**Background**

A maker of machine tools and robots drives its feed axes through toothed belts. It needs an AC servo motor, delivered with its timing pulley, for a lathe axis that reverses all day. The drive amplifier stands in a separate cabinet. Some axes will use the same motor without the pulley, on a shaft coupling.

**Goals**

- 6.3 N m continuous, 25 N m peak for up to 0.4 s, and 2,000 rpm.
- No backlash between motor and belt pulley when the axis reverses.
- Bearing life of at least 20,000 h at a mean 500 rpm, with 1,100 N of standing belt pull.
- The feedback can be reached without opening the motor's bearings.
- A middle-priced product; 3,000 a year.

**Constraints**

- Machine face: pilot 95 j6, 3 mm high; four 9 mm holes on a 130 mm circle, with bolts put in from the motor's side.
- Shaft end without pulley: 19 k6, ending 40 mm ahead of the flange face, with an M6 centre thread.
- Belt: T5 profile, 30 teeth on the pulley, up to 40 mm wide, its middle 64 mm ahead of the flange face.
- Room: 430 mm long over everything, 130 mm wide, 190 mm high. Mass up to 14 kg.
- Drive: 300 V DC link, 35 A peak, feeding two of three phases at a time. It reads three commutation signals 120 electrical degrees apart, and a three-phase speed voltage of 3 V per 1,000 rpm.
- Cables: an MS-series size 22 power plug, arriving from the flange side, and a 12-pole M23 signal plug.
- Coolant splash, IP65 with plugs fitted; air up to 40 °C; flange bolted to a metal machine.
- The drive must be able to trip when the winding overheats. No holding brake and no fan.

**Design reasoning**

**1. What the belt does to the motor**

Thirty teeth of 5 mm pitch give a pitch diameter of 47.75 mm. Continuous torque pulls the belt with 6.3 / 0.0239 = 264 N, and peak torque with 1,047 N. A reversing belt has to be tensioned for the peak, so the 1,100 N stands on the shaft all the time and governs shaft and bearings. Output at full speed is 6.3 × 209 = 1.3 kW.

**2. Ferrite and a long stack**

- The stator has a 66 mm bore and a 129 mm stack. The shear in the gap is 6.3 / (2π × 0.033² × 0.129) = 7.1 kPa, modest enough for still air.
- An 86 mm stack would need 10.7 kPa. Current rises by half and copper heating per millimetre of slot by 2.25 times, with less surface to shed it.
- Rare-earth magnets would allow a shorter motor, but the length is available and a middle price favours ferrite.
- Six rows of 7.8 mm ferrite segments sit on a 49 mm core under a 0.2 mm glass bandage. That leaves a 0.5 mm air gap.
- Eighteen slots hold nine coils of 64 turns, three in series per phase. I estimate 1.05 N m/A cold and 0.91 warm, so 6.3 N m takes about 7 A.

**3. Smooth turning from one rotor sheet**

Eighteen slots and six poles cog every 20°. The core is therefore three packs, each turned 6° from the next. This leaves (1 + 2 cos 108°) / 3, or 13%, of the main cogging wave. Each sheet has three key notches, and each pack uses a different one. One die and one line of shaft keys serve all three packs.

**4. A body that leaves room for the machine's bolts**

- A full 115 mm square body would cover the mounting holes. A round one would leave a 7.5 mm wall, too thin for the shields' M5 threads.
- A cross with 75 mm arms solves both. Its corner channels clear a 13 mm bolt head by about 2 mm, and its arms take the threads.
- The stack is 0.18 mm larger than the housing's bore. At 160 °C the bore grows by 100 × 23.5e-6 × 140 = 0.33 mm, so the stack drops in freely.
- Peak torque needs only 25 / 0.05 = 500 N of friction at the rim.

**5. Bearings and shaft**

- The bearings stand 186 mm apart, with the belt 83 mm ahead of the front one. The front carries 1,100 × 269 / 186 = 1,590 N and the rear 490 N.
- In front is a 6205. A 6204 would leave a step of only 0.5 mm above the 19 mm shaft end, too little to seat a pulley.
- The front bearing locates the shaft, held by a retainer and a circlip. The rear 6203 floats, because the aluminium housing outgrows the steel shaft by about 186 × 12e-6 × 80 = 0.18 mm. A wave spring, 100 N cold and about 88 N once that growth has eased it, exceeds the 490 × 0.15 = 74 N that slides its ring.
- The C45 shaft sees about 97 MPa where the R1.6 fillet meets the 19 mm end, or about 150 with the notch. The circlip groove sees 62 MPa and the square corner behind the bearing 57, and such corners can triple that. C45 endures about 210.

**6. A pulley that reaches past the shaft**

The belt runs 64 mm out and the standard shaft stops at 40. A longer shaft would spoil the coupling version, so the pulley carries its teeth ahead of the shaft on a long hub. A parallel key would work loose under reversal. Two pairs of taper rings grip instead, pressed by an M6 screw through a washer and sleeve. A set screw sits in the hub. The rings must give 25 / 0.0095 = 2.6 kN of friction at the shaft; the screw's tightening torque for that is still to be worked out.

**7. Feedback under its own cover**

A brushless tacho and a separate position magnet share one keyed hub behind the rear bearing, with a steel disc between them to screen their fields. Three Hall latches under the board sit 40° apart, which is 120 electrical degrees with three pole pairs. The tacho's carrier turns 12° either way in its slots and the board 6°, so each is timed and then clamped.

**8. Coolant and cables**

- A lip seal closes the shaft, O-rings the two shields and the cover, and flat gaskets the connector block and both sockets. All are FKM.
- Phase leads of 1.5 mm² rise through a silicone bush into the block, whose socket faces the flange side. The earth lead is screwed to bare housing.
- Nine signal wires run from the board to the M23 socket. A 145 °C switch in the winding uses two power pins.

**9. Making 3,000 a year**

- Housing: 6063-T6 extrusion, bored from the rear in one set-up so that stator and both shields line up.
- Shields, cover and connector block: A380 die castings with draft, machined mainly at fits, seals and screws.
- Stator, rotor and tacho sheets: 0.5 mm M400-50A, stamped in progressive dies.
- Shaft: turned and ground. Pulley: turned and hobbed. Hub, sleeve, washer, carrier and balance plates: turned.
- Retainer and screening disc: laser cut, as flat parts in thousands don't need a press tool.
- Bought: bearings, seals, magnets, wire, Hall latches, sockets, taper rings, keys, spring, screws and hot-surface sign.

**Assembly**

1. Wind and impregnate the stator, its stack paired by size with a housing; lower it into the hot housing from the rear, guided by a dowel.
2. Build the rotor: balance plate, keys, three packs, magnets, second plate, bandage; then balance it.
3. Fit the rear bearing and the front shield with its bearing, then the circlip and shaft seal. Slide the rotor in from the front.
4. Fit spring and rear shield, then carrier, tacho rotor and board. Set the timing with the shaft driven.
5. Fit the signal socket and cover; then earth lug, connector block, power socket, nameplate and hot-surface sign.
6. Fit the pulley, rings, sleeve, washer and screws.

For service, four screws free the cover and expose the board, with the tacho beneath it. The shaft seal comes out once the pulley is off.

**Check against the brief**

- 6.3 N m continuous: to be tested. The copper loss is about 7² × 2.9 × 1.35 = 190 W; from that alone, with iron and friction losses still to be added, I expect a winding near 113 °C and a housing near 100 °C. That burns a hand at a touch, so a yellow hot-surface sign, 47 mm wide over its rounded corners, is stuck to the housing beside the nameplate. The manual must also tell the machine's builder to guard the motor against touch, with the air inside the guard no warmer than 40 °C; the buyer has yet to agree.
- 25 N m peak: to be tested, both the iron at 35 A and the ring joint's slip. At 35 A the winding drops about 137 V, so the full peak is available only to about 1,700 rpm; the buyer must say whether the axis needs it faster, which would take a higher link voltage.
- 2,000 rpm: met at continuous torque; 1.05 × 209 = 220 V induced and 7 × 2.9 × 1.35 = 27 V dropped make 247 V, against 300 V.
- No backlash: to be tested at peak torque; the clamped joint has no play as long as it doesn't slip.
- Bearing life: fatigue met by calculation; (14.8 / 1.59)³ = 810 million turns, or 27,000 h against 20,000. Grease life near 100 °C isn't shown and must be worked out.
- Shaft under belt pull: static strength met, 97 MPa against a yield of about 300; fatigue at the circlip groove and at the corner behind the front bearing to be worked out with their real radii, then tested.
- Feedback access: met.
- Size: met; 389 long, 117 wide over the nameplate rivets, 169 high, within 430, 130 and 190.
- Mass: met, 11.9 kg of 14.
- Machine face, shaft end, belt and plugs: met; pilot 95 × 3 mm, 9 mm holes on 130 mm, 19 mm end to 40 mm with M6, belt middle at 87 − 23 = 64 mm. The toothed face is 46 mm long but has no flanges, so the machine's other pulley must guide the belt.
- Commutation spacing: met. Speed voltage: to be tested.
- IP65: to be tested. Overheating trip: met, at 145 °C in a 155 °C winding. No brake or fan: met.
- Volume: the processes suit 3,000 a year, but capacity isn't shown. Price: not costed. Both are due before release.

Weak spots:

- With the smallest stack in the largest bore, the shrink fit lets go near 103 °C, barely above the housing's running temperature and below what it can reach before the winding trips. Stacks and bores are therefore measured and paired, small with small and large with large. That leaves 0.13 mm, gone near 133 °C; the housing's temperature at the trip must be worked out, and the fit tightened if it comes close.
- The board's plugs are rated 105 °C, also close; unless the board proves cooler, they need a higher rating.
- The connector block's front screws go in from the side and need a stub-arm key.

design.py (build123d, millimetres) builds the pieces and their assembly, and ends with product, the parts list, where each made piece names the folder of its shop programs. Its other words: bodies: what moves as one, the first standing still; joins: how the copies of a body hold; joints: a tree, each at 0 in the pose drawn; flexible: thin and springy; cables: drawn only; order: each copy with the way it comes from, and how far; show: about six seconds of the product at work; part_of: the larger machine; in_place: wound, tied or threaded where it sits; yearly: how many are made in a year; spec: the ratings, loads, sizes and flows of such a product; drives: what moves each axis; tools: tool points with their payload; tolerances: datums, sizes and fits that matter, by piece. Part 1 of 3:

FILE: design.py
"""Pieces on the motor's axis are built along z, which points to the rear; y is up, and angles are as seen from the rear.
A station (..._AT) is a distance behind the flange face."""
import functools
import math

from build123d import *


# Die castings
STOCK = 0.5  # on faces that are machined
DRAFT, CORE_DRAFT = 1.5, 3  # outside and inside, degrees
LONG_DRAFT = 1  # on deep outside walls
CAST_R = 0.8  # in inside corners
LEAD_IN = 0.5
PLAY = 0.04  # off each spigot
STATOR_FIT = 0.18
ROTOR_FIT, BALANCE_FIT, BEARING_FIT, DOWEL_FIT = 0.05, 0.08, 0.01, 0.02  # interference; the bearings' seats are m5
FRONT_SEAT_BAND, REAR_SEAT_BAND = [-0.002, 0.007], [-0.003, 0.005]  # m5, under and over the seats as drawn
STATOR_BAND, CORE_BORE_BAND = [-0.05, 0.05], [-0.035, 0.03]  # what the lamination dies hold on the stator's rim and the rotor's bore

# Threads: pitch and tap drill; cap screws (ISO 4762): head and key
PITCH = {2.5: 0.45, 3: 0.5, 4: 0.7, 5: 0.8, 6: 1}
TAP_DRILL = {2.5: 2.05, 3: 2.5, 4: 3.3, 5: 4.2, 6: 5}
CLEARANCE = {3: 3.4, 4: 4.5, 5: 5.5, 6: 6.6}
CAP_HEAD = {2.5: (4.5, 2), 3: (5.5, 2.5), 4: (7, 3), 5: (8.5, 4), 6: (10, 5)}

# Flange: pilot 95 j6, four holes on PCD 130 (IEC 60072 FF130, small pilot)
FRAME, FLANGE_T, FLANGE_R = 115, 10, 17
HALF = FRAME / 2
PILOT_D, PILOT_H = 95, 3
MOUNT_PCD, MOUNT_D = 130, 9
TIE_X, TIE_Y = 102, 66  # the four M5 screws of each shield
TIE_SINK_D, TIE_SINK, TIE_L, TIE_THREAD = 10, 5.5, 20, 17
RECESS_D, RECESS_AT, RECESS_SLOPE = 83, 6.5, 8
WEB_T = 4
HUB_D, HUB_AT = 48, 2
RIBS, RIB_W, RIB_AT = 8, 2.2, 2.5
RETAINER_R, RETAINER_ANGLES, RETAINER_BOSS_D, RETAINER_MOUTH_D = 29.5, (100, 190, 305), 10, 5
RELIEF_R, RELIEF_FLOOR = 54.5, 4  # a groove that cores out the rim of each shield
MOAT_R, MOAT_FLOOR = 42.6, 5.5  # a groove that cores out the pilot from behind
POCKET_X, POCKET_Y = (11, 36.5), (38, 53)  # pockets in the flange, under the housing
FRONT_DOWEL, REAR_DOWEL, DOWEL_D, DOWEL_L, DOWEL_IN_SHIELD, DOWEL_SOCKET_D = (53, -22), (-53, 22), 3, 8, 4, 3.1  # they clock the shields

# Housing
HOUSING_L, ARM_W, CHANNEL_R, EDGE_R = 200, 75, 8, 0.8
GROOVE_W, GROOVES = 3, ((27.5, 4), (33.5, 2))  # from the middle, deep
REAR_AT = FLANGE_T + HOUSING_L
FRONT_BORE, SPIGOT_L, SPIGOT_WALL = 98, 7, 3.5
CORD, CORD_GROOVE_W, CORD_GROOVE, CORD_AT = 2, 2.8, 1.6, 3.3  # O-rings on the shields
FRONT_RING_D, REAR_RING_D = 94, 96
WELL_D, WELL = 38, 1.5  # a bare, milled well under the connector block takes its pilot, its gasket and the earth lug
LEAD_HOLE_D, LEAD_SPOT, EARTH_SPOT, GUIDE_SPOT = 14, (-4.5, 5), (9.5, 2), (0, -9)  # from the middle of the well
LUG_T, LUG_D, LUG_REACH, LUG_H, EARTH_SCREW_L = 0.8, 8, 6.5, 11, 8
EARTH_WASHER = (8, 4.3, 0.5)  # DIN 6798 A 4.3: outside, bore, thickness
BUSH_L, BUSH_WALL, BUSH_FIT = 7.5, 1.2, 0.4  # lines the leads' opening
PLATE_L, PLATE_W, PLATE_T, PLATE_AT = 76, 38, 0.61, 60
RIVET_PITCH, RIVET_D, RIVET_L = 71, 2, 4
SIGN_W, SIGN_H, SIGN_T, SIGN_R, SIGN_AT = 50, 43.3, 0.2, 2, 130  # the housing runs near 100 C; the sign fits between the grooves

# Bearings (bore, outside, width, inner ring), shaft seal (DIN 3760) and circlip (DIN 471)
# The 6205 is the largest that fits inside the retainer's screws. Under 1,100 N of belt pull it bears 1,590 N:
# L10 is 810 million turns, which is 27,000 h at a feed axis's mean 500 rpm, or 6,700 h at a steady 2,000
FRONT_BEARING, FRONT_BEARING_AT = (25, 52, 15, 33.6), 11.5
REAR_BEARING, REAR_BEARING_AT = (17, 40, 12, 24.4), 199
FRONT_BEARING_END, REAR_BEARING_END = FRONT_BEARING_AT + FRONT_BEARING[2], REAR_BEARING_AT + REAR_BEARING[2]
BEARING_WALL, FRONT_THROAT, REAR_THROAT = 4.5, 37, 33
SEAL_D, SEAL_W = 40, 7
CLIP_D, CLIP_T, CLIP_GROOVE_W = 23.9, 1.2, 1.3
SPRING_GAP, SPRING_D, SPRING_BORE, SPRING_T = 2, 39, 33, 0.5
RETAINER_T, RETAINER_BORE, RETAINER_D, RETAINER_LOBE_D, RETAINER_SCREW_L = 3.04, 46.5, 60, 11, 16
HUB_END = FRONT_BEARING_END - 0.15  # the outer ring stands proud, so that the retainer nips it

# Stator
STATOR_D, STATOR_BORE, SHEET, SHEETS, STACK_AT = 100, 66, 0.5, 258, 52
STACK_L = SHEET * SHEETS
STACK_END = STACK_AT + STACK_L
SLOTS, TOOTH_W, SLOT_GAP, SLOT_TOP, SLOT_FLOOR, SLOT_R = 18, 3.2, 2.4, 34, 45.7, 1.5
SLOT_PITCH = 360 / SLOTS
NOTCHES, NOTCH_W, NOTCH_DEPTH, NOTCH_TURN, GUIDE_IN_NOTCH = 3, 3.2, 1.2, 90, 1  # a dowel runs in the top notch and clocks the stack as it goes in
LINER_T, LINER_OVER, LINER_TOP = 0.35, 3, SLOT_TOP + 0.1
WEDGE_T, WEDGE_R, WEDGE_LAP = 0.35, 0.5, 3.5  # a U that lies inside the liner and laps both its edges
COILS, COIL_SPAN, COIL_TURN, COIL_R = 9, 3 * SLOT_PITCH, 90, 40.5
HEAD_AREA, HEAD_CORNER, TAPE_T = 73, 2.8, 0.2
# One half of a coil head: share of the span, off COIL_R, height, lean, half depth
COIL_HEAD = ((1, 0, 0, 0, 4.8), (0.96, 1.55, 3, 21, 3.5), (0.81, 3.55, 7, 41, 3.05), (0.38, 3.5, 11.6, 46, 2.95), (0.23, 2.2, 12.8, 66, 4.7))
COIL_CROWN = (0, 0, 13.2, 90, 5.85)
HEAD_H = 17
SWITCH_W, SWITCH_T, SWITCH_L = 8, TOOTH_W, 8

# Rotor
POLES, MAGNET_T, MAGNET_ARC, MAGNET_EDGE = 6, 7.8, 56, 0.4
PACKS, PACK_SKEW, MAGNET_PLAY, BANDAGE_T = 3, 6, 0.4, 0.2  # the packs are staggered against cogging; the air gap is 0.5
PACK_SHEETS, PACK_L = SHEETS // PACKS, STACK_L / PACKS
MAGNET_L = PACK_L - MAGNET_PLAY
CORE_D, CORE_BORE, CORE_HOLE_D, CORE_HOLE_R = 49, 26, 3.5, 18.5
NIB_W, NIB_H = 1.4, 1  # between the magnets
CORE_KEY = (5, 28, 3)  # DIN 6885 A 5 x 5 x 28: width, length, depth in the shaft
CORE_NOTCH_W, CORE_NOTCH_TOP = CORE_KEY[0] + 0.1, CORE_BORE / 2 + 2.3
CORE_NOTCHES = [k * 360 / PACKS - (k - 1) * PACK_SKEW for k in range(PACKS)]  # each pack takes its key in another notch
PACKS_AT = [STACK_AT + k * PACK_L for k in range(PACKS)]
BALANCE_D, BALANCE_T, BALANCE_BORE = 62, 5, CORE_BORE + ROTOR_FIT - BALANCE_FIT

# Shaft: the end is 19 k6 x 40 from the flange, tapped M6 (IEC 60072, DIN 332 D)
SHAFT_END_D, SHAFT_END_AT, SHAFT_THREAD, CENTRE_D = 19, -40, 18, 8
SHOULDER_R = 1.6
COLLAR_D, REAR_NECK_D, TAIL_D = 31, 21, 16
STUB_D, STUB_AT, STUB_END, STUB_THREAD, HUB_SCREW_L = 12, 232, 255, 10.5, 12
HUB_KEY, KEY_AT, KEY_TOP = (3, 10, 1.8), 239, 7.4  # DIN 6885 A 3 x 3 x 10
CORE_SEAT_AT, CORE_SEAT_END = STACK_AT - BALANCE_T, STACK_END + BALANCE_T
KEYS = [*[(CORE_KEY, CORE_BORE, start + PACK_L / 2) for start in PACKS_AT], (HUB_KEY, STUB_D, KEY_AT)]  # all in one line: size, seat, station

# Pulley: 30 teeth for a T5 belt, in the groove with clearance (DIN 7721 form N, ISO 17396)
TEETH, PULLEY_D, BELT_GROOVE, BELT_GROOVE_W, FLANK_ANGLE, TIP_R, ROOT_R = 30, 46.95, 1.95, 3.32, 20, 0.6, 0.2  # the groove's width is at its mouth
ROOT_D = PULLEY_D - 2 * BELT_GROOVE
PULLEY_AT, PULLEY_L, TEETH_L, TEETH_EDGE, PULLEY_HUB_D = -87, 87, 46, 0.8, 42
LAND_D, LAND_L = 43, 6  # the hub begins with a bare land, level with the grooves' floors, on which the hob runs out
PULLEY_BORE, PULLEY_RECESS_D = SHAFT_END_D + 0.03, FRONT_BEARING[0] + 1
PULLEY_SHOULDER = -PILOT_H - PULLEY_AT  # where it bears on the shaft
SET_SCREW_AT, PULLEY_TURN, SET_SCREW_L = -20, 56, 8
RINGS, RING_D, RING_L, RING_SEAT = 2, 24, 6.3, 61  # pairs of clamping rings 19 x 24
SLEEVE_D, SLEEVE_BORE, WASHER_GAP = 23.9, 19.2, 1
WASHER_D, WASHER_T, WASHER_EDGE_R = 31, 6.5, 1.5
WASHER_PILOT_D, WASHER_PILOT_L, CENTRE_SCREW_L = 19.1, 3, 70
RING_AT = PULLEY_AT + RING_SEAT - RINGS * RING_L
SLEEVE_L = RING_AT - PULLEY_AT + WASHER_GAP  # the washer stays clear of the pulley, so the screw's whole force goes into the rings
WASHER_AT = RING_AT - SLEEVE_L - WASHER_T

# Rear shield and cover
SHIELD_T, DRUM_D, SEAM_AT, END_AT = 7, 107, 254, 288
DRUM_L, COVER_L = SEAM_AT - REAR_AT, END_AT - SEAM_AT
DRUM_BORE, COVER_FIT_D, COVER_FIT_L, COVER_WALL, COVER_EDGE_R = 96.5, 102, 6, 3, 4
COVER_CORD, COVER_GROOVE_W, COVER_GROOVE, COVER_RING_D = 1.5, 2, 1.2, 99
EARS, EAR_R, EAR_W, EAR_BLEND, EAR_TURN, EAR_L, SCALLOP_D = 4, 55, 9, 2.4, 22, 10, 8
COVER_SCREW_L, COVER_THREAD = 20, 11.5
PRY_ANGLES, PRY_D, PRY_H, PRY_FLOOR = (90, 270), 11.1, 1.5, COVER_FIT_D / 2 + 0.2  # two notches at the seam take a blade that levers the cover off
REAR_RIBS, REAR_RIB_H, EAR_CORE_D, EAR_CORE_L = 6, 7, 6.6, 28

# Feedback unit
CARRIER_AT, CARRIER_PILOT_D, CARRIER_PILOT_L, CARRIER_D, CARRIER_THROAT = 224, 66, 2, 70, 54
CARRIER_FLANGE_D, CARRIER_FLANGE_T, CARRIER_SCREW_R, CARRIER_SWING, CARRIER_BOSS_D = 86, 3, 39, 12, 8
CARRIER_ANGLES, CARRIER_SCREW_L, CARRIER_WASHER = (60, 180, 300), 12, (7, 3.2, 0.5)  # ISO 7089 M3
TACHO_D, TACHO_BORE, TACHO_SHEETS, TACHO_AT, TACHO_HEAD = 58, 31.2, 20, 234, 6
TACHO_L = SHEET * TACHO_SHEETS
TACHO_SLOT, TACHO_SLOT_GAP = ((18.2, 3), (22.5, 4.6)), 1.4  # radius and width of each end of a slot
TACHO_MAGNET_D, TACHO_MAGNET_BORE, TACHO_MAGNET_L = 30, 22, 0.8 * TACHO_L
TACHO_MAGNET_AT = TACHO_AT + (TACHO_L - TACHO_MAGNET_L) / 2
TACHO_COLLAR_D, DISC_BORE, DISC_T, DISC_AT, POSITION_MAGNET_L, TACHO_HUB_END = 25, 20, 1.52, 251, 5, 255.5
HUB_WASHER_D, HUB_WASHER_BORE, HUB_WASHER_T = 17, 6.4, 3  # DIN 6340 M6
GLUE_GAP, TACHO_COAT, TACHO_NOTCH = 0.15, 0.2, 90
RING_FLAT = 1  # in each magnet's bore, on a boundary between poles and opposite the key, so that its poles line up with the rotor's
BOARD_AT, BOARD_D, BOARD_T, BOARD_BORE, BOARD_SCREW_R, BOARD_HOLE_D, BOARD_SCREW_L = 260.5, 72, 1.6, 12, 32, 3.2, 8
BOARD_ANGLES, BOARD_SWING = (30, 150, 270), 6  # its slots trim the Hall signals to the tacho's phases
HALL_R, HALL_ANGLES = 12, (50, 90, 130)
HALL_LATCH = (1.3, 2.9, 1)  # SOT-23: along the radius, across it, and height
PIN_PITCH, HEADER_W, HEADER_H, PLUG_H = 2.5, 4.9, 5.9, 9  # Molex Mini-SPOX
SIGNAL_WAYS, SIGNAL_X, TACHO_WAYS, TACHO_X = 9, 20, 4, -19
TACHO_LEAD_X, BOARD_NOTCH_X, BOARD_NOTCH_W = -25, -23.5, 12  # open to the edge, so that the tacho comes with its plug on

# Connector block and power socket (MS3102 shell 22: thread 1 3/8-18, flange 41.3, holes 31.8 apart, rear barrel 31.75)
BLOCK_AT, FOOT_W, FOOT_T, FOOT_R, FOOT_PITCH = 185, 40, 6, 3, 33
BLOCK_W, BLOCK_H, BLOCK_BACK, BLOCK_R = 37, 52, 18, 4  # its top is flush with the socket's flange, and falls to this height at the back
FACE_AT, FACE_T, FACE_W, FACE_R, FACE_PITCH, SOCKET_H = 159, 6.5, 41.3, 4, 31.8, 33.5
NICHE_X, NICHE_W, NICHE_FLARE, NOTCH_Y = 13.3, 6.5, 30, 13  # upright niches for the front screws, and notches for the rear ones
ELBOW_D = BLOCK_W + 0.2  # the round wall behind the socket roofs the niches, and runs out at the socket's height
BLOCK_BORE, FACE_BORE, FACE_BORE_L, BLOCK_WALL = 31, 32, 13, 3
THROAT = ((8, -14), (14, 6), (8, 14))  # half of the passage behind the socket
GASKET_D, GASKET_BORE, GASKET_T, GASKET_SEAT, GASKET_SEAT_D = 37.4, 33.6, 1, 0.8, 38
FOOT_PILOT_D, FOOT_PILOT_H, FOOT_PILOT_EDGE = WELL_D - 0.1, WELL - GASKET_SEAT, 0.3
FOOT_SCREW_L, FOOT_THREAD, SOCKET_SCREW_L, SOCKET_THREAD = 12, 6.8, 8, 5.8
SOCKET_FLANGE_T, SHELL_D, SHELL_BORE, SHELL_L, SHELL_FLOOR, INSERT_D = 3, 34.9, 31.5, 21.5, 6, 26
BARREL_D, BARREL_L, CUP_L, BOND_T = 31.75, 12.7, 3, 0.5  # behind the flange
POWER_PINS, POWER_PIN_R, POWER_PIN_D, POWER_PIN_TIP, EARTH_PIN_TIP = 7, 8, 2.4, 16, 19

# Feedback socket (M23 x 1, 12 pins, holes 19.8 apart)
FEEDBACK_AT, FEEDBACK_ANGLE, PAD_R, PAD_W, PAD_PITCH = 231, 60, 54, 26, 19.8
FEEDBACK_D, FEEDBACK_NECK_D, FEEDBACK_NECK_L, FEEDBACK_L, FEEDBACK_BORE = 23, 21, 13, 22, 20
PAD_BORE, FEEDBACK_INSERT_D, PAD_SEAT_D, PAD_GASKET_D, PAD_GASKET_BORE = 16, 13, 23, 22.4, 17.6
FEEDBACK_FLANGE_T, FEEDBACK_BARREL_L, PAD_SCREW_L, PAD_THREAD = 2.5, 5, 6, 4.2  # the holes stay blind in the drum's wall
FEEDBACK_PINS, FEEDBACK_PIN_D, FEEDBACK_PIN_TIP = ((9, 5), (3, 2)), 1, 19  # count and radius of each ring

UP = (Align.CENTER, Align.CENTER, Align.MIN)
DOWN = (Align.CENTER, Align.CENTER, Align.MAX)
MOTOR = Location(Plane(origin=(0, 0, HALF), x_dir=(-1, 0, 0), z_dir=(0, 1, 0)))
FLIP = Rot(180, 0, 0)


def lean(depth, angle=DRAFT):
    return depth * math.tan(math.radians(angle))


def polar(radius, angle):
    return radius * math.cos(math.radians(angle)), radius * math.sin(math.radians(angle))


def corners(width, height):
    return [(x * width / 2, y * height / 2) for x, y in ((1, 1), (-1, 1), (-1, -1), (1, -1))]


def profile(*points, plane=Plane.XZ):
    """A face through corners (u, v), or (u, v, radius) where they are rounded."""
    with BuildSketch(plane) as face:
        Polygon(*[p[:2] for p in points], align=None)
        for u, v, radius in (p for p in points if len(p) == 3):
            fillet(face.vertices().sort_by_distance((u, v))[0], radius)
    return face.sketch


def drill_depth(size, thread):
    return round(thread + 2 * PITCH[size], 1)


def tapped(size, thread):
    """The room of a blind tapped hole, down from z = 0."""
    with BuildPart() as hole:
        Cylinder(size / 2, thread, align=DOWN)
        Cylinder(TAP_DRILL[size] / 2, drill_depth(size, thread), align=DOWN)
    return hole.part


def ring(outside, bore, length, edge=0.0):
    with BuildPart() as part:
        with BuildSketch():
            Circle(outside / 2)
            Circle(bore / 2, mode=Mode.SUBTRACT)
        extrude(amount=length)
        if edge:
            chamfer(part.edges().filter_by(GeomType.CIRCLE), edge)
    return part.part


def rib(width, height, start, end):
    """A drafted rib along x, with its rounded crest at z = 0, that blends into a web at z = height."""
    foot = width / 2 + lean(height, 2 * CORE_DRAFT)
    flank = [(width / 2, 0, width / 2.5), (foot, height + 0.1, 1), (foot + 1.5, height + 0.1), (foot + 1.5, height + 1)]
    with BuildPart() as part:
        extrude(profile(*flank, *[(-u, *rest) for u, *rest in reversed(flank)], plane=Plane.YZ.offset(start)), end - start, dir=(1, 0, 0))
    return part.part


# Housing


def frame_outline(z=0.0):
    """The cross that the housing and the rear shield share."""
    arm = ARM_W / 2
    quarter = [(HALF, arm, EDGE_R), (arm, arm, CHANNEL_R), (arm, HALF, EDGE_R)]
    return profile(*[(x * c - y * s, x * s + y * c, r) for c, s in ((1, 0), (0, 1), (-1, 0), (0, -1)) for x, y, r in quarter], plane=Plane.XY.offset(z))


def housing_section():
    with BuildSketch() as section:
        add(frame_outline())
        for middle, depth in GROOVES:
            with PolarLocations(HALF, 4), Locations((0, middle), (0, -middle)):
                RectangleRounded(2 * depth, GROOVE_W, EDGE_R, mode=Mode.SUBTRACT)
        lips = [v for v in section.vertices() if max(abs(v.X), abs(v.Y)) > HALF - 0.01 and min(abs(v.X), abs(v.Y)) < ARM_W / 2 - 2 * EDGE_R]
        fillet(lips, EDGE_R)
    return section.sketch


def make_housing():
    top = Plane(origin=(0, HALF, BLOCK_AT - FLANGE_T), x_dir=(-1, 0, 0), z_dir=(0, 1, 0))  # under the connector block
    side = Plane(origin=(-HALF, 0, PLATE_AT - FLANGE_T), x_dir=(0, 0, 1), z_dir=(-1, 0, 0))
    front, rear, seat = FRONT_BORE / 2, STATOR_D / 2, STACK_AT - FLANGE_T
    with BuildPart() as housing:
        extrude(housing_section(), HOUSING_L)
        revolve(profile((0, 0), (front + 1, 0), (front, 1), (front, seat), (rear, seat), (rear, HOUSING_L - 1), (rear + 1, HOUSING_L), (0, HOUSING_L)), Axis.Z, mode=Mode.SUBTRACT)
        for z, way, dowel in ((0, FLIP, FRONT_DOWEL), (HOUSING_L, Rot(), REAR_DOWEL)):
            with Locations(*[Pos(x, y, z) * way for x, y in corners(TIE_X, TIE_Y)]):
                add(tapped(5, TIE_THREAD), mode=Mode.SUBTRACT)
            with Locations(Pos(*dowel, z) * way):
                Cylinder(DOWEL_SOCKET_D / 2, DOWEL_L - DOWEL_IN_SHIELD + 1, align=DOWN, mode=Mode.SUBTRACT)
        with Locations(top):
            Cylinder(WELL_D / 2, WELL, align=DOWN, mode=Mode.SUBTRACT)
            for place, diameter in ((LEAD_SPOT, LEAD_HOLE_D), (EARTH_SPOT, 4), (GUIDE_SPOT, DOWEL_D - DOWEL_FIT)):  # through; the earth's is M4
                with Locations(place):
                    Cylinder(diameter / 2, HALF - SLOT_FLOOR, align=DOWN, mode=Mode.SUBTRACT)
            with GridLocations(FOOT_PITCH, FOOT_PITCH, 2, 2):
                add(tapped(3, FOOT_THREAD), mode=Mode.SUBTRACT)
        with Locations(side), GridLocations(RIVET_PITCH, 0, 2, 1):
            Cylinder(RIVET_D / 2, RIVET_L + 0.5, align=DOWN, mode=Mode.SUBTRACT)
    return housing.part


def make_lead_bush():
    """z = 0 is the underside of its collar."""
    outside, collar, draft = (LEAD_HOLE_D + BUSH_FIT) / 2, LEAD_HOLE_D / 2 + BUSH_WALL, lean(BUSH_L, LONG_DRAFT)
    bore = outside - BUSH_WALL
    with BuildPart() as bush:
        revolve(profile((bore, BUSH_WALL), (bore - draft, -BUSH_L), (outside - draft, -BUSH_L), (outside, 0), (collar, 0), (collar, BUSH_WALL)), Axis.Z)
    return bush.part


def make_nameplate():
    with BuildPart() as plate:
        with BuildSketch():
            RectangleRounded(PLATE_L, PLATE_W, 1)
            with GridLocations(RIVET_PITCH, 0, 2, 1):
                Circle(RIVET_D / 2 + 0.1, mode=Mode.SUBTRACT)
        extrude(amount=PLATE_T)
    return plate.part


def make_warning_sign():  # its print is not drawn
    with BuildPart() as sign:
        extrude(profile((-SIGN_W / 2, -SIGN_H / 2, SIGN_R), (SIGN_W / 2, -SIGN_H / 2, SIGN_R), (0, SIGN_H / 2, SIGN_R), plane=Plane.XY), SIGN_T)
    return sign.part


# Front shield; z is the station


@functools.cache
def front_shield_casting():
    pilot, recess, hub, seal = PILOT_D / 2 + STOCK, RECESS_D / 2, HUB_D / 2, SEAL_D / 2 - STOCK
    nose, back, web = -PILOT_H - STOCK, FLANGE_T + STOCK, RECESS_AT + WEB_T
    seat, boss, top = FRONT_BEARING[1] / 2 - 0.3, FRONT_BEARING[1] / 2 + BEARING_WALL, HUB_END + STOCK
    spigot, hollow, tip = FRONT_BORE / 2 + STOCK, FRONT_BORE / 2 - SPIGOT_WALL, back + SPIGOT_L
    throat, seal_floor, seat_floor = FRONT_THROAT / 2 - STOCK, HUB_AT + SEAL_W - STOCK, FRONT_BEARING_AT + STOCK
    with BuildPart() as casting:
        with BuildSketch(Plane.XY.offset(back)):
            RectangleRounded(FRAME, FRAME, FLANGE_R)
        extrude(amount=-(back + STOCK), taper=LONG_DRAFT)
        Cylinder(RELIEF_R + 1, 3 * FLANGE_T, mode=Mode.SUBTRACT)
        revolve(profile(
            (RELIEF_R + 2, -STOCK), (pilot + lean(PILOT_H, CORE_DRAFT), -STOCK, CAST_R), (pilot, nose), (recess, nose),
            (recess - lean(RECESS_AT - nose, RECESS_SLOPE), RECESS_AT, 1.5), (hub + lean(RECESS_AT, RECESS_SLOPE), RECESS_AT, 1.5),
            (hub, HUB_AT - STOCK), (seal, HUB_AT - STOCK), (seal - lean(SEAL_W, 4), seal_floor, CAST_R), (throat, seal_floor),
            (throat - 0.2, back), (throat, seat_floor), (seat - lean(top - seat_floor, CORE_DRAFT), seat_floor, CAST_R), (seat, top),
            (boss, top), (boss + lean(top - web, 2), web, 1.5), (MOAT_R, web, CAST_R), (MOAT_R + lean(web - MOAT_FLOOR, 4), MOAT_FLOOR, CAST_R),
            (hollow - lean(tip - MOAT_FLOOR, 2), MOAT_FLOOR, CAST_R), (hollow, tip), (spigot, tip),
            (spigot + lean(tip - RELIEF_FLOOR, CORE_DRAFT), RELIEF_FLOOR, 1.2), (RELIEF_R - lean(back - RELIEF_FLOOR, 4), RELIEF_FLOOR, 1.2),
            (RELIEF_R, back), (RELIEF_R + 2, back)), Axis.Z)
        with BuildSketch(Plane.XY.offset(back)):
            (near, far), (low, high) = POCKET_X, POCKET_Y
            add(profile((near, high, 0.5), (far, low, 0.5), (far, high, 2), plane=Plane.XY))
            mirror(about=Plane.XZ)
            mirror(about=Plane.YZ)
        extrude(amount=RELIEF_FLOOR + 0.5 - back, taper=CORE_DRAFT, mode=Mode.SUBTRACT)
        with Locations((0, 0, RIB_AT)), PolarLocations(0, RIBS):
            add(rib(RIB_W, RECESS_AT - RIB_AT, hub - 1, recess + 1))
        with Locations(*[(*polar(RETAINER_R, a), top) for a in RETAINER_ANGLES]):
            Cone(RETAINER_BOSS_D / 2 + lean(top - web + 1, 2), RETAINER_BOSS_D / 2, top - web + 1, align=DOWN)
            Cone(1.2, 1.55, 8, align=DOWN, mode=Mode.SUBTRACT)  # cored leads, from both ends
            with Locations((0, 0, RECESS_AT - top)):
                Cone(RETAINER_MOUTH_D / 2, RETAINER_MOUTH_D / 2 - lean(WEB_T, 6), WEB_T, align=UP, mode=Mode.SUBTRACT)
        with Locations((0, 0, -STOCK)):
            with PolarLocations(MOUNT_PCD / 2, 4, 45):
                Cone(MOUNT_D / 2 - 0.3, MOUNT_D / 2 - 0.3 - lean(back + STOCK, CORE_DRAFT), back + STOCK, align=UP, mode=Mode.SUBTRACT)
            with GridLocations(TIE_X, TIE_Y, 2, 2):
                Cone(TIE_SINK_D / 2 - STOCK, TIE_SINK_D / 2 - STOCK - lean(TIE_SINK, 5), TIE_SINK, align=UP, mode=Mode.SUBTRACT)
    return casting.part


def spigot_corners(diameter, root, way, length=SPIGOT_L, groove=(CORD_AT, CORD_GROOVE_W, CORD_GROOVE)):
    """A turned spigot with its O-ring groove, from the root to the chamfered tip."""
    radius, (middle, width, depth) = (diameter - PLAY) / 2, groove
    floor, near, far = diameter / 2 - depth, root + way * (middle - width / 2), root + way * (middle + width / 2)
    tip = root + way * length
    return [(radius, root), (radius, near), (floor, near), (floor, far), (radius, far), (radius, tip - way * LEAD_IN), (radius - LEAD_IN, tip)]


def make_front_shield():
    pilot, seal, seat, throat = PILOT_D / 2, SEAL_D / 2, FRONT_BEARING[1] / 2, FRONT_THROAT / 2
    tip, web = FLANGE_T + SPIGOT_L, RECESS_AT + WEB_T
    with BuildPart() as shield:
        add(front_shield_casting())
        revolve(profile((FRAME, 0), (pilot, 0), (pilot, LEAD_IN - PILOT_H), (pilot - LEAD_IN, -PILOT_H), (0, -PILOT_H), (0, -2 * PILOT_H), (FRAME, -2 * PILOT_H)), Axis.Z, mode=Mode.SUBTRACT)
        revolve(profile((FRAME, FLANGE_T), *spigot_corners(FRONT_BORE, FLANGE_T, 1), (RECESS_D / 2, tip), (RECESS_D / 2, tip + 1), (FRAME, tip + 1)), Axis.Z, mode=Mode.SUBTRACT)
        revolve(profile(
            (0, 0), (HUB_D / 2 + 2, 0), (HUB_D / 2 + 2, HUB_AT), (seal + LEAD_IN, HUB_AT), (seal, HUB_AT + LEAD_IN), (seal, HUB_AT + SEAL_W), (throat, HUB_AT + SEAL_W),
            (throat, FRONT_BEARING_AT), (seat, FRONT_BEARING_AT), (seat, HUB_END - LEAD_IN), (seat + LEAD_IN, HUB_END),
            (pilot, HUB_END), (pilot, HUB_END + 1), (0, HUB_END + 1)), Axis.Z, mode=Mode.SUBTRACT)
        with Locations(FLIP):
            with PolarLocations(MOUNT_PCD / 2, 4, 45):
                Hole(MOUNT_D / 2)
            with GridLocations(TIE_X, TIE_Y, 2, 2):
                CounterBoreHole(CLEARANCE[5] / 2, TIE_SINK_D / 2, TIE_SINK)
        with Locations(*[(*polar(RETAINER_R, a), web) for a in RETAINER_ANGLES]):
            Hole(4 / 2)  # M4, through
        with Locations((*FRONT_DOWEL, FLANGE_T)):
            Cylinder((DOWEL_D - DOWEL_FIT) / 2, DOWEL_IN_SHIELD, align=DOWN, mode=Mode.SUBTRACT)
    return shield.part


def make_bearing_retainer():
    with BuildPart() as retainer:
        with BuildSketch() as outline:
            Circle(RETAINER_D / 2)
            with Locations(*[polar(RETAINER_R, a) for a in RETAINER_ANGLES]):
                Circle(RETAINER_LOBE_D / 2)
            fillet([v for v in outline.vertices() if abs(math.hypot(v.X, v.Y) - RETAINER_D / 2) < 0.01 and abs(v.Y) > 0.01], 3)
            Circle(RETAINER_BORE / 2, mode=Mode.SUBTRACT)
            with Locations(*[polar(RETAINER_R, a) for a in RETAINER_ANGLES]):
                Circle(CLEARANCE[4] / 2, mode=Mode.SUBTRACT)
        extrude(amount=RETAINER_T)
    return retainer.part


# Rear shield, from the housing's rear face, and cover, from the seam

PAD = Rot(0, 0, FEEDBACK_ANGLE) * Location(Plane(origin=(PAD_R, 0, FEEDBACK_AT - REAR_AT), x_dir=(0, 1, 0), z_dir=(1, 0, 0)))
SPRING_SEAT = REAR_BEARING_END + SPRING_GAP - REAR_AT
COVER_GROOVE_SIZES = (COVER_FIT_L / 2 - 0.3, COVER_GROOVE_W, COVER_GROOVE)


def ear(z, length, swell):
    """A screw ear on the drum, along x; it is wider by swell on each side at z, and EAR_W wide at z + length."""
    with BuildPart() as part:
        for level, width in ((z, EAR_W + 2 * swell), (z + length, EAR_W)):
            with BuildSketch(Plane.XY.offset(level)):
                half, toe, inside = width / 2, EAR_R - EAR_BLEND, COVER_FIT_D / 2 + 0.5
                with BuildLine():
                    ThreePointArc((EAR_R, -half), (EAR_R + half, 0), (EAR_R, half))
                    TangentArc((EAR_R, half), (toe, half + EAR_BLEND), tangent=(-1, 0))
                    Polyline((toe, half + EAR_BLEND), (inside, half + EAR_BLEND), (inside, -half - EAR_BLEND), (toe, -half - EAR_BLEND))
                    TangentArc((toe, -half - EAR_BLEND), (EAR_R, -half), tangent=(0, 1))
                make_face()
        loft(ruled=True)
    return part.part


@functools.cache
def rear_shield_casting():
    nose, floor = REAR_BEARING_AT - REAR_AT - STOCK, SPRING_SEAT - STOCK
    seat, boss, throat = REAR_BEARING[1] / 2 - 0.3, REAR_BEARING[1] / 2 + BEARING_WALL, REAR_THROAT / 2 - STOCK
    spigot, hollow, tip, web = STATOR_D / 2 + STOCK, STATOR_D / 2 - SPIGOT_WALL, -SPIGOT_L - STOCK, SHIELD_T - WEB_T
    seam, rim, fit = DRUM_L + STOCK, DRUM_L + COVER_FIT_L + STOCK, COVER_FIT_D / 2 + STOCK
    root = DRUM_D / 2 + lean(DRUM_L - SHIELD_T, LONG_DRAFT)
    nest, crown = CARRIER_PILOT_D / 2 - STOCK, CARRIER_AT - REAR_AT + STOCK
    pad_end = FEEDBACK_AT - REAR_AT + PAD_W / 2 + 1
    with BuildPart() as casting:
        extrude(frame_outline(-STOCK), SHIELD_T + STOCK, taper=DRAFT)
        Cylinder(RELIEF_R + 0.5, 3 * SHIELD_T, mode=Mode.SUBTRACT)
        revolve(profile(
            (throat + lean(SHIELD_T - floor, 5), SHIELD_T), (throat, floor), (seat - lean(floor - nose, CORE_DRAFT), floor, CAST_R), (seat, nose), (boss, nose),
            (boss + lean(web - nose, 2), web, 1.5), (hollow - lean(web - tip, CORE_DRAFT), web, 1.5), (hollow, tip), (spigot, tip),
            (spigot + lean(web - tip, CORE_DRAFT), web, 1), (RELIEF_R - lean(web, 6), web, 1), (RELIEF_R, -STOCK), (RELIEF_R + 1.2, -STOCK), (RELIEF_R + 1.2, SHIELD_T),
            (root, SHIELD_T, 0.6), (DRUM_D / 2, seam), (fit + lean(COVER_FIT_L, 2), seam, CAST_R), (fit, rim), (DRUM_BORE / 2, rim),
            (DRUM_BORE / 2 - lean(rim - SHIELD_T), SHIELD_T, 2), (nest + WEB_T + lean(crown - SHIELD_T, 4), SHIELD_T, 1), (nest + WEB_T, crown), (nest, crown),
            (nest - lean(crown - SHIELD_T, 4), SHIELD_T, 1)), Axis.Z)
        with Locations((0, 0, web - REAR_RIB_H)), PolarLocations(0, REAR_RIBS, 180 / REAR_RIBS):
            add(rib(RIB_W, REAR_RIB_H, boss - 1, hollow + 1))
        with PolarLocations(0, EARS, EAR_TURN):
            add(ear(SHIELD_T - 1, seam - SHIELD_T + 1, lean(seam - SHIELD_T, LONG_DRAFT)))
        with Locations(*[(*polar(CARRIER_SCREW_R, FEEDBACK_ANGLE + a), crown) for a in CARRIER_ANGLES]):
            Cone(CARRIER_BOSS_D / 2 + lean(crown - SHIELD_T + 1, 4), CARRIER_BOSS_D / 2, crown - SHIELD_T + 1, align=DOWN)
        with BuildSketch(Plane.XY.offset(SHIELD_T - 1).rotated((0, 0, FEEDBACK_ANGLE))), Locations((PAD_R + STOCK + lean(pad_end - SHIELD_T + 1, LONG_DRAFT), 0)):
            RectangleRounded(6, PAD_W + 2, 2, align=(Align.MAX, Align.CENTER))
        extrude(amount=pad_end - SHIELD_T + 1, taper=LONG_DRAFT)
        with Locations((0, 0, -STOCK)), PolarLocations(EAR_R, EARS, EAR_TURN):
            Cone(EAR_CORE_D / 2, EAR_CORE_D / 2 - lean(EAR_CORE_L, 2), EAR_CORE_L, align=UP, mode=Mode.SUBTRACT)
            with Locations((0, 0, seam + STOCK)):
                Cone(1.2, 1.55, 8, align=DOWN, mode=Mode.SUBTRACT)  # cored leads
    return casting.part


def make_rear_shield():
    seat, throat, nose = REAR_BEARING[1] / 2, REAR_THROAT / 2, REAR_BEARING_AT - REAR_AT
    nest, crown, rim = CARRIER_PILOT_D / 2, CARRIER_AT - REAR_AT, DRUM_L + COVER_FIT_L
    inner, reach = STATOR_D / 2 - SPIGOT_WALL - 2, CARRIER_SCREW_R + CARRIER_BOSS_D / 2 + 1
    with BuildPart() as shield:
        add(rear_shield_casting())
        revolve(profile((FRAME, 0), *spigot_corners(STATOR_D, 0, -1), (inner, -SPIGOT_L), (inner, -SPIGOT_L - 1), (FRAME, -SPIGOT_L - 1)), Axis.Z, mode=Mode.SUBTRACT)
        revolve(profile((FRAME, DRUM_L), *spigot_corners(COVER_FIT_D, DRUM_L, 1, COVER_FIT_L, COVER_GROOVE_SIZES), (inner, rim), (inner, rim + 1), (FRAME, rim + 1)), Axis.Z, mode=Mode.SUBTRACT)
        revolve(profile(
            (0, nose - 1), (inner, nose - 1), (inner, nose), (seat + LEAD_IN, nose), (seat, nose + LEAD_IN), (seat, SPRING_SEAT), (throat, SPRING_SEAT), (throat, SHIELD_T + 1),
            (nest - 2, SHIELD_T + 1), (nest - 2, crown - CARRIER_PILOT_L - 1), (nest, crown - CARRIER_PILOT_L - 1), (nest, crown - LEAD_IN), (nest + LEAD_IN, crown),
            (reach, crown), (reach, crown + 1), (0, crown + 1)), Axis.Z, mode=Mode.SUBTRACT)
        with GridLocations(TIE_X, TIE_Y, 2, 2):
            Hole(CLEARANCE[5] / 2)
        with Locations(REAR_DOWEL):
            Cylinder((DOWEL_D - DOWEL_FIT) / 2, DOWEL_IN_SHIELD, align=UP, mode=Mode.SUBTRACT)
        with Locations((0, 0, DRUM_L)), PolarLocations(EAR_R, EARS, EAR_TURN):
            add(tapped(4, COVER_THREAD), mode=Mode.SUBTRACT)
        with Locations(*[(*polar(CARRIER_SCREW_R, FEEDBACK_ANGLE + a), crown) for a in CARRIER_ANGLES]):
            Hole(3 / 2)  # M3, through
        with Locations(*[Rot(0, 0, a) * Pos(PRY_FLOOR, 0, DRUM_L - PRY_H) for a in PRY_ANGLES]):
            Cylinder(PRY_D / 2, PRY_H, align=(Align.MIN, Align.CENTER, Align.MIN), mode=Mode.SUBTRACT)
        with Locations(PAD):
            with Locations((0, (SHIELD_T + REAR_AT - FEEDBACK_AT) + 0.5)):
                Box(PAD_W + 6, PAD_W + 4, 2, align=(Align.CENTER, Align.MIN, Align.MIN), mode=Mode.SUBTRACT)
            Cylinder(PAD_SEAT_D / 2, GASKET_SEAT, align=DOWN, mode=Mode.SUBTRACT)
            Cylinder(PAD_BORE / 2, PAD_R - reach, align=DOWN, mode=Mode.SUBTRACT)
            with GridLocations(PAD_PITCH, PAD_PITCH, 2, 2):
                add(tapped(2.5, PAD_THREAD), mode=Mode.SUBTRACT)
    return shield.part


@functools.cache
def cover_casting():
    outside, mouth, floor = DRUM_D / 2, COVER_FIT_D / 2 - STOCK, COVER_L - COVER_WALL
    waist, bulge, bulge_at = lean(COVER_L), SCALLOP_D / 2 + COVER_WALL, COVER_FIT_L + 1
    with BuildPart() as room:
        revolve(profile((0, -STOCK), (mouth, -STOCK), (mouth - lean(floor, 2), floor, 1.5), (0, floor)), Axis.Z)
        with Locations((0, 0, bulge_at)), PolarLocations(EAR_R, EARS, EAR_TURN):
            Cone(bulge, bulge + lean(COVER_L, 2), COVER_L, align=UP, mode=Mode.SUBTRACT)
    with BuildPart() as scallop:
        revolve(profile((0, 0), (SCALLOP_D / 2, 0, 0.5), (SCALLOP_D / 2 + lean(COVER_L, 2), COVER_L), (0, COVER_L)), Axis.Z)
    with BuildPart() as casting:
        revolve(profile((0, -STOCK), (outside, -STOCK), (outside - waist, COVER_L, COVER_EDGE_R), (0, COVER_L)), Axis.Z)
        with PolarLocations(0, EARS, EAR_TURN):
            add(ear(-STOCK, EAR_L + STOCK, lean(EAR_L)))
        with Locations((0, 0, EAR_L)), PolarLocations(EAR_R, EARS, EAR_TURN):
            add(scallop.part, mode=Mode.SUBTRACT)
        add(room.part, mode=Mode.SUBTRACT)
    return casting.part


def make_cover():
    fit, depth = COVER_FIT_D / 2, COVER_FIT_L + 0.5
    with BuildPart() as cover:
        add(cover_casting())
        revolve(profile((0, -1), (FRAME, -1), (FRAME, 0), (fit + LEAD_IN, 0), (fit, 2 * LEAD_IN), (fit, depth), (0, depth)), Axis.Z, mode=Mode.SUBTRACT)
        with PolarLocations(EAR_R, EARS, EAR_TURN):
            Cylinder(CLEARANCE[4] / 2, EAR_L, align=UP, mode=Mode.SUBTRACT)
    return cover.part


# Connector block, from the middle of its foot; z is up and y to the rear

FACE_Y = FACE_AT - BLOCK_AT
FACE = Location(Plane(origin=(0, FACE_Y, SOCKET_H), x_dir=(1, 0, 0), z_dir=(0, -1, 0)))


def slab(side, width, radius, rounded):
    """The outline side, in y and z, which tapers both ways from the die's parting at x = 0; rounded picks the outer edges to round."""
    with BuildPart() as part:
        extrude(profile(*side, plane=Plane.YZ), width / 2, both=True, taper=LONG_DRAFT)
        fillet([e for e in part.edges() if abs(abs(e.center().X) - width / 2) < 0.01 and rounded(e.center())], radius)
    return part.part


def block_top(y):
    high = SOCKET_H + FACE_W / 2
    return high + (BLOCK_H - high) * (y - FACE_Y) / (BLOCK_BACK - FACE_Y)


@functools.cache
def block_body():
    foot, sag, back, floor = FOOT_W / 2, lean(FOOT_W / 2, LONG_DRAFT), FACE_Y + FACE_T, FOOT_T - 2
    front, low, out = FACE_Y - STOCK - sag, SOCKET_H - FACE_W / 2, foot + 1
    sole, instep, niche_end = -STOCK - sag, FOOT_T + lean(FOOT_PITCH / 2, LONG_DRAFT), back + NICHE_W
    with BuildPart() as niches:
        extrude(profile((NICHE_X, FACE_Y), (out, FACE_Y), (out, niche_end + lean(out - NICHE_X, NICHE_FLARE)), (NICHE_X, niche_end, FOOT_R), plane=Plane.XY), SOCKET_H)
        with Locations(FACE):
            Cylinder(ELBOW_D / 2, FOOT_W, align=DOWN, mode=Mode.SUBTRACT)
        extrude(profile((NICHE_X, NOTCH_Y, FOOT_R), (out, NOTCH_Y - lean(out - NICHE_X, 4)), (out, out), (NICHE_X, out), plane=Plane.XY), BLOCK_H + 1)
        mirror(about=Plane.YZ)
    with BuildPart() as pilot:
        extrude(profile(*[(y, z - FOOT_PILOT_H + sole + 2) for y, z in corners(2 * FOOT_W, 4)], plane=Plane.YZ), foot, both=True, taper=LONG_DRAFT)
        Cylinder(FOOT_PILOT_D / 2 + STOCK, FOOT_T, mode=Mode.INTERSECT)
    neck, chin = back - 2, low + 1  # inside the face plate
    with BuildPart() as body:
        add(slab([(-foot, floor), (BLOCK_BACK, floor), (BLOCK_BACK, BLOCK_H, BLOCK_R), (neck, block_top(neck)), (neck, chin), (-foot, chin)], BLOCK_W, BLOCK_R - 1, lambda p: p.Z > chin and p.Y > back))
        add(niches.part, mode=Mode.SUBTRACT)
        add(slab([(front, low), (back, low), (back, block_top(back)), (front, block_top(front))], FACE_W, FACE_R, lambda p: abs(p.Z - SOCKET_H) > FACE_W / 4))
        add(slab([(-foot, sole), (foot, sole), (foot, instep), (-foot, instep)], FOOT_W, FOOT_R, lambda p: abs(p.Y) > foot / 2))
        add(pilot.part)
    return body.part


def block_cores():
    """The two rooms that the slides form: up from the foot, and in from the face."""
    bore, mouth, height, step = BLOCK_BORE / 2, FACE_BORE / 2 - 0.15, BLOCK_H - BLOCK_WALL, FACE_BORE_L - STOCK
    with BuildPart() as upright:
        revolve(profile((0, -2), (bore, -2), (bore - lean(height + 2), height, 3), (0, height)), Axis.Z)
    with BuildPart() as level:
        with BuildSketch(Plane(FACE).offset(1 - step)):
            Polygon(*THROAT, *[(-x, y) for x, y in reversed(THROAT)], align=None)
            Circle(mouth - 1, mode=Mode.INTERSECT)
        extrude(amount=FACE_Y + step + 2, taper=CORE_DRAFT)
        with Locations(FACE * Pos(0, 0, 2)):
            Cone(mouth - lean(step + 2, 2.5), mouth, step + 2, align=DOWN)
    return upright.part, level.part


def make_connector_block():
    pilot = FOOT_PILOT_D / 2
    with BuildPart() as block:
        add(block_body())
        add(block_cores(), mode=Mode.SUBTRACT)
        revolve(profile((0, -FOOT_PILOT_H), (pilot - FOOT_PILOT_EDGE, -FOOT_PILOT_H), (pilot, FOOT_PILOT_EDGE - FOOT_PILOT_H), (pilot, 0), (FOOT_W, 0), (FOOT_W, -3), (0, -3)), Axis.Z, mode=Mode.SUBTRACT)
        with Locations(FACE):  # this face stays bare: the socket's shell earths the block through it
            Box(2 * FOOT_W, 2 * FOOT_W, 2, align=UP, mode=Mode.SUBTRACT)
            Cylinder(GASKET_SEAT_D / 2, GASKET_SEAT, align=DOWN, mode=Mode.SUBTRACT)
            Cylinder(FACE_BORE / 2, FACE_BORE_L, align=DOWN, mode=Mode.SUBTRACT)
            with GridLocations(FACE_PITCH, FACE_PITCH, 2, 2):
                add(tapped(3, SOCKET_THREAD), mode=Mode.SUBTRACT)
        with GridLocations(FOOT_PITCH, FOOT_PITCH, 2, 2):
            Cylinder(CLEARANCE[3] / 2, FOOT_T + 1, align=UP, mode=Mode.SUBTRACT)
    return block.part


def make_power_gasket():
    return ring(GASKET_D, GASKET_BORE, GASKET_T)


def make_feedback_gasket():
    return ring(PAD_GASKET_D, PAD_GASKET_BORE, GASKET_T)


# Stator


def slot_half_width(x, inset=0.0):
    """Between parallel teeth, inset from their flanks."""
    return lean(x, SLOT_PITCH / 2) - (TOOTH_W / 2 + inset) / math.cos(math.radians(SLOT_PITCH / 2))


def slot_corners(top, inset=0.0):
    floor = SLOT_FLOOR - inset
    narrow, wide = slot_half_width(top, inset), slot_half_width(floor, inset)
    return [(top, -narrow), (floor, -wide, SLOT_R - inset), (floor, wide, SLOT_R - inset), (top, narrow)]


def slot_outline():
    mouth, gap = STATOR_BORE / 2 - 1, SLOT_GAP / 2
    return [(mouth, -gap), (SLOT_TOP, -gap), *slot_corners(SLOT_TOP), (SLOT_TOP, gap), (mouth, gap)]


def notch_outline(outside):
    floor, mouth, half = outside / 2 - NOTCH_DEPTH, outside / 2 + 0.5, NOTCH_W / 2
    return [(floor, -half, 0.3), (mouth, -half, 0.3), (mouth, half, 0.3), (floor, half, 0.3)]


def make_stator_lamination():
    with BuildPart() as lamination:
        with BuildSketch():
            Circle((STATOR_D + STATOR_FIT) / 2)
            Circle(STATOR_BORE / 2, mode=Mode.SUBTRACT)
            with PolarLocations(0, SLOTS):
                add(profile(*slot_outline(), plane=Plane.XY), mode=Mode.SUBTRACT)
            with PolarLocations(0, NOTCHES, NOTCH_TURN):  # for the stacking keys and the dowel
                add(profile(*notch_outline(STATOR_D), plane=Plane.XY), mode=Mode.SUBTRACT)
        extrude(amount=SHEET)
    return lamination.part


def make_slot_liner():
    with BuildPart() as liner:
        with BuildSketch():
            add(profile(*slot_corners(LINER_TOP), plane=Plane.XY))
            add(profile(*slot_corners(SLOT_TOP, LINER_T), plane=Plane.XY), mode=Mode.SUBTRACT)
        extrude(amount=STACK_L + 2 * LINER_OVER)
    return liner.part

def wedge_face(inset, end):
    """The outside of a slot wedge, or the room inset within it, from its back out to x = end."""
    back, radius = SLOT_TOP + inset, WEDGE_R + WEDGE_T - inset
    narrow, wide = slot_half_width(back, LINER_T + inset), slot_half_width(end, LINER_T + inset)
    return profile((back, -narrow, radius), (end, -wide), (end, wide), (back, narrow, radius), plane=Plane.XY)


def make_slot_wedge():
    end = LINER_TOP + WEDGE_LAP
    with BuildPart() as wedge:
        with BuildSketch():
            add(wedge_face(0, end))
            add(wedge_face(WEDGE_T, end + 1), mode=Mode.SUBTRACT)
        extrude(amount=STACK_L + 2 * LINER_OVER)
    return wedge.part


def coil_head(wrap=0.0):
    """One end turn, up from z = 0: it leaves its slot on the outer layer and comes back on the inner."""
    rows = [(-1, row) for row in COIL_HEAD] + [(0, COIL_CROWN)] + [(1, row) for row in reversed(COIL_HEAD)]
    with BuildPart() as head:
        for side, (share, off, height, tilt, deep) in rows:
            wide = (HEAD_AREA + (4 - math.pi) * HEAD_CORNER**2) / 4 / deep
            place = Rot(0, 0, side * share * COIL_SPAN / 2) * Pos(COIL_R - side * off, 0, height) * Rot(-(180 - tilt if side > 0 else tilt), 0, 0)
            with BuildSketch(Plane(place)):
                RectangleRounded(2 * (deep + wrap), 2 * (wide + wrap), HEAD_CORNER + wrap)
        loft()
    return head.part


HEAD_ENDS = [end * Pos(0, 0, STACK_L / 2 + LINER_OVER) for end in (Rot(), FLIP)]  # rear and front, from the middle of the stack


def make_coil():
    """64 turns of 1.06 mm wire in two slots, three apart; z = 0 is the middle of the stack."""
    past_wedge = LINER_TOP + WEDGE_LAP + 0.1
    with BuildPart() as coil:
        with BuildSketch(), PolarLocations(0, 2, -COIL_SPAN / 2, COIL_SPAN, endpoint=True):
            add(profile(*slot_corners(past_wedge, LINER_T), plane=Plane.XY))
            add(wedge_face(WEDGE_T, past_wedge + 1))
        extrude(amount=STACK_L / 2 + LINER_OVER, both=True)
        with Locations(*HEAD_ENDS):
            add(coil_head())
    return coil.part


def make_head_tape():
    """Wraps an end turn from liner to liner, against the other two phases and the frame."""
    with BuildPart() as tape:
        add(coil_head(TAPE_T))
        add(coil_head(), mode=Mode.SUBTRACT)
    return tape.part


def make_thermal_switch():  # it is laced in between the coils of two phases
    with BuildPart() as switch:
        Box(SWITCH_W, SWITCH_T, SWITCH_L, align=UP)
        fillet(switch.edges().filter_by(Axis.X).group_by(Axis.Z)[-1], 1.5)
    return switch.part


# Rotor

SHAFT_STEPS = (  # diameter, and the station at which it ends
    (SHAFT_END_D, -PILOT_H), (FRONT_BEARING[0] + BEARING_FIT, FRONT_BEARING_END), (COLLAR_D, CORE_SEAT_AT), (CORE_BORE + ROTOR_FIT, CORE_SEAT_END + 1),
    (REAR_NECK_D, REAR_BEARING_AT), (REAR_BEARING[0] + BEARING_FIT, REAR_BEARING_END + 1), (TAIL_D, STUB_AT), (STUB_D - PLAY / 2, STUB_END))


def shaft_corners():
    """The shaft's outline, front to rear, with a chamfer on each outer corner and a radius at the pulley's shoulder."""
    points, start = [], SHAFT_END_AT
    sizes = [0, *[d for d, _ in SHAFT_STEPS], 0]
    for k, (d, end) in enumerate(SHAFT_STEPS):
        first, last = (min(LEAD_IN, (d - other) / 4) for other in (sizes[k], sizes[k + 2]))
        points += [(d / 2 - first, start), (d / 2, start + first)] if first > 0 else [(d / 2, start)]
        points += [(d / 2, end - last), (d / 2 - last, end)] if last > 0 else [(d / 2, end)]
        start = end
    points[2] += (SHOULDER_R,)
    return points


def make_shaft():
    """z is the station."""
    with BuildPart() as shaft:
        revolve(profile((0, SHAFT_END_AT), *shaft_corners(), (0, STUB_END)), Axis.Z)
        with Locations((0, 0, FRONT_BEARING_AT - CLIP_GROOVE_W)):
            add(ring(COLLAR_D, CLIP_D, CLIP_GROOVE_W), mode=Mode.SUBTRACT)
        for (width, length, depth), seat, station in KEYS:
            with BuildSketch(Plane.YZ.offset(seat / 2 - depth)), Locations((0, station)):
                SlotOverall(length, width, rotation=90)
            extrude(amount=width, mode=Mode.SUBTRACT)
        for end, thread in ((Pos(0, 0, SHAFT_END_AT) * FLIP, SHAFT_THREAD), (Pos(0, 0, STUB_END), STUB_THREAD)):
            with Locations(end):
                add(tapped(6, thread), mode=Mode.SUBTRACT)
                Cone(0, CENTRE_D / 2, CENTRE_D / 2 / lean(1, 30), align=DOWN, mode=Mode.SUBTRACT)
    return shaft.part


def core_notch():
    half = CORE_NOTCH_W / 2
    return [(CORE_BORE / 2 - 1.5, -half, 0.3), (CORE_NOTCH_TOP, -half, 0.3), (CORE_NOTCH_TOP, half, 0.3), (CORE_BORE / 2 - 1.5, half, 0.3)]


def core_outline():
    """The rotor sheet's rim, with a nib between each two magnets."""
    with BuildSketch() as outline:
        Circle(CORE_D / 2)
        with PolarLocations(CORE_D / 2, POLES):
            RectangleRounded(2 * NIB_H, NIB_W, 0.3)
        fillet([v for v in outline.vertices() if abs(math.hypot(v.X, v.Y) - CORE_D / 2) < 0.01 and math.cos(POLES * math.atan2(v.Y, v.X)) > 0], 0.3)
    return outline.sketch


def make_rotor_lamination():
    with BuildPart() as lamination:
        with BuildSketch():
            add(core_outline())
            Circle(CORE_BORE / 2, mode=Mode.SUBTRACT)
            with Locations(*[Rot(0, 0, a) for a in CORE_NOTCHES]):
                add(profile(*core_notch(), plane=Plane.XY), mode=Mode.SUBTRACT)
            with PolarLocations(CORE_HOLE_R, POLES, 180 / POLES):
                Circle(CORE_HOLE_D / 2, mode=Mode.SUBTRACT)
        extrude(amount=SHEET)
    return lamination.part


def make_balance_plate():
    return ring(BALANCE_D, BALANCE_BORE, BALANCE_T, LEAD_IN)


def make_magnet():
    inner, outer = CORE_D / 2, CORE_D / 2 + MAGNET_T
    with BuildPart() as magnet:
        revolve(profile((inner, 0), (outer, 0), (outer, MAGNET_L), (inner, MAGNET_L), plane=Plane.XZ.rotated((0, 0, -MAGNET_ARC / 2))), Axis.Z, MAGNET_ARC)
        chamfer(magnet.edges().filter_by(Axis.Z), MAGNET_EDGE)
    return magnet.part


def make_bandage():
    return ring(CORE_D + 2 * MAGNET_T + 2 * BANDAGE_T, CORE_D + 2 * MAGNET_T, STACK_L)


# Pulley set


def pulley_section():
    """Wide trapezoidal grooves between narrow teeth with rounded tips."""
    half = BELT_GROOVE_W / 2
    mouth = math.sqrt((PULLEY_D / 2) ** 2 - half**2)
    flank = [(mouth + rise, half + lean(rise, FLANK_ANGLE)) for rise in (-2 * BELT_GROOVE, 1)]
    with BuildSketch() as section:
        Circle(PULLEY_D / 2)
        with PolarLocations(0, TEETH):
            Polygon(*[(x, -y) for x, y in flank], *reversed(flank), align=None, mode=Mode.SUBTRACT)
        Circle(ROOT_D / 2)
        for diameter, radius in ((PULLEY_D, TIP_R), (ROOT_D, ROOT_R)):
            fillet([v for v in section.vertices() if abs(math.hypot(v.X, v.Y) - diameter / 2) < 0.01], radius)
    return section.sketch


SET_SCREW = Pos(0, 0, SET_SCREW_AT - PULLEY_AT) * Rot(0, 90, 0)


def make_pulley():
    tip, hub, bore, seat, recess = PULLEY_D / 2, PULLEY_HUB_D / 2, PULLEY_BORE / 2, RING_D / 2, PULLEY_RECESS_D / 2
    land, land_end = LAND_D / 2, TEETH_L + LAND_L
    with BuildPart() as pulley:
        revolve(profile(
            (seat + LEAD_IN, 0), (tip - TEETH_EDGE, 0), (tip, TEETH_EDGE), (tip, TEETH_L - TEETH_EDGE), (tip - TEETH_EDGE, TEETH_L),
            (land, TEETH_L), (land, land_end), (hub, land_end), (hub, PULLEY_L - LEAD_IN), (hub - LEAD_IN, PULLEY_L),
            (recess + LEAD_IN, PULLEY_L), (recess, PULLEY_L - LEAD_IN), (recess, PULLEY_SHOULDER), (bore + SHOULDER_R, PULLEY_SHOULDER), (bore, PULLEY_SHOULDER - SHOULDER_R),
            (bore, RING_SEAT), (seat, RING_SEAT), (seat, LEAD_IN)), Axis.Z)
        with BuildSketch():
            Circle(tip + 1)
            add(pulley_section(), mode=Mode.SUBTRACT)
        extrude(amount=TEETH_L, mode=Mode.SUBTRACT)
        with Locations(SET_SCREW):
            Cylinder(6 / 2, PULLEY_HUB_D, align=UP, mode=Mode.SUBTRACT)  # M6
    return pulley.part


def make_end_washer():
    rim, pilot, bore, end = WASHER_D / 2, WASHER_PILOT_D / 2, CLEARANCE[6] / 2, WASHER_T + WASHER_PILOT_L
    with BuildPart() as washer:
        revolve(profile((bore, 0), (rim, 0, WASHER_EDGE_R), (rim, WASHER_T - 0.3), (rim - 0.3, WASHER_T), (pilot, WASHER_T), (pilot, end - LEAD_IN), (pilot - LEAD_IN, end), (bore, end)), Axis.Z)
    return washer.part


def make_thrust_sleeve():
    return ring(SLEEVE_D, SLEEVE_BORE, SLEEVE_L, 0.3)


def make_clamping_ring():  # an inner and an outer taper ring, drawn as one
    return ring(RING_D, SHAFT_END_D, RING_L, 0.3)


# Feedback unit

# The tip of the dowel that clocks the tacho's stack in the carrier
TACHO_GUIDE = Rot(0, 0, TACHO_NOTCH) * Pos(TACHO_D / 2 - GUIDE_IN_NOTCH, 0, TACHO_AT + TACHO_L / 2 - CARRIER_AT) * Rot(0, 90, 0)


def make_feedback_carrier():
    pilot, flange, wall, throat, seat = (CARRIER_PILOT_D - PLAY) / 2, CARRIER_FLANGE_D / 2, CARRIER_D / 2, CARRIER_THROAT / 2, TACHO_D / 2
    end, shoulder = BOARD_AT - CARRIER_AT, TACHO_AT - CARRIER_AT
    with BuildPart() as carrier:
        revolve(profile(
            (throat, -CARRIER_PILOT_L), (pilot - LEAD_IN, -CARRIER_PILOT_L), (pilot, LEAD_IN - CARRIER_PILOT_L), (pilot, 0), (flange, 0), (flange, CARRIER_FLANGE_T),
            (wall, CARRIER_FLANGE_T, 0.4), (wall, end - 0.3), (wall - 0.3, end), (seat + LEAD_IN, end), (seat, end - LEAD_IN), (seat, shoulder), (throat, shoulder)), Axis.Z)
        with BuildSketch():  # the timing is set in these slots
            for angle in CARRIER_ANGLES:
                SlotArc(Edge.make_circle(CARRIER_SCREW_R, start_angle=angle - CARRIER_SWING, end_angle=angle + CARRIER_SWING), CLEARANCE[3])
        extrude(amount=CARRIER_FLANGE_T, mode=Mode.SUBTRACT)
        with Locations(*[(*polar(BOARD_SCREW_R, a), end) for a in BOARD_ANGLES]):
            add(tapped(3, BOARD_SCREW_L), mode=Mode.SUBTRACT)
        with Locations(TACHO_GUIDE):
            Cylinder((DOWEL_D - DOWEL_FIT) / 2, DOWEL_L, align=UP, mode=Mode.SUBTRACT)
    return carrier.part
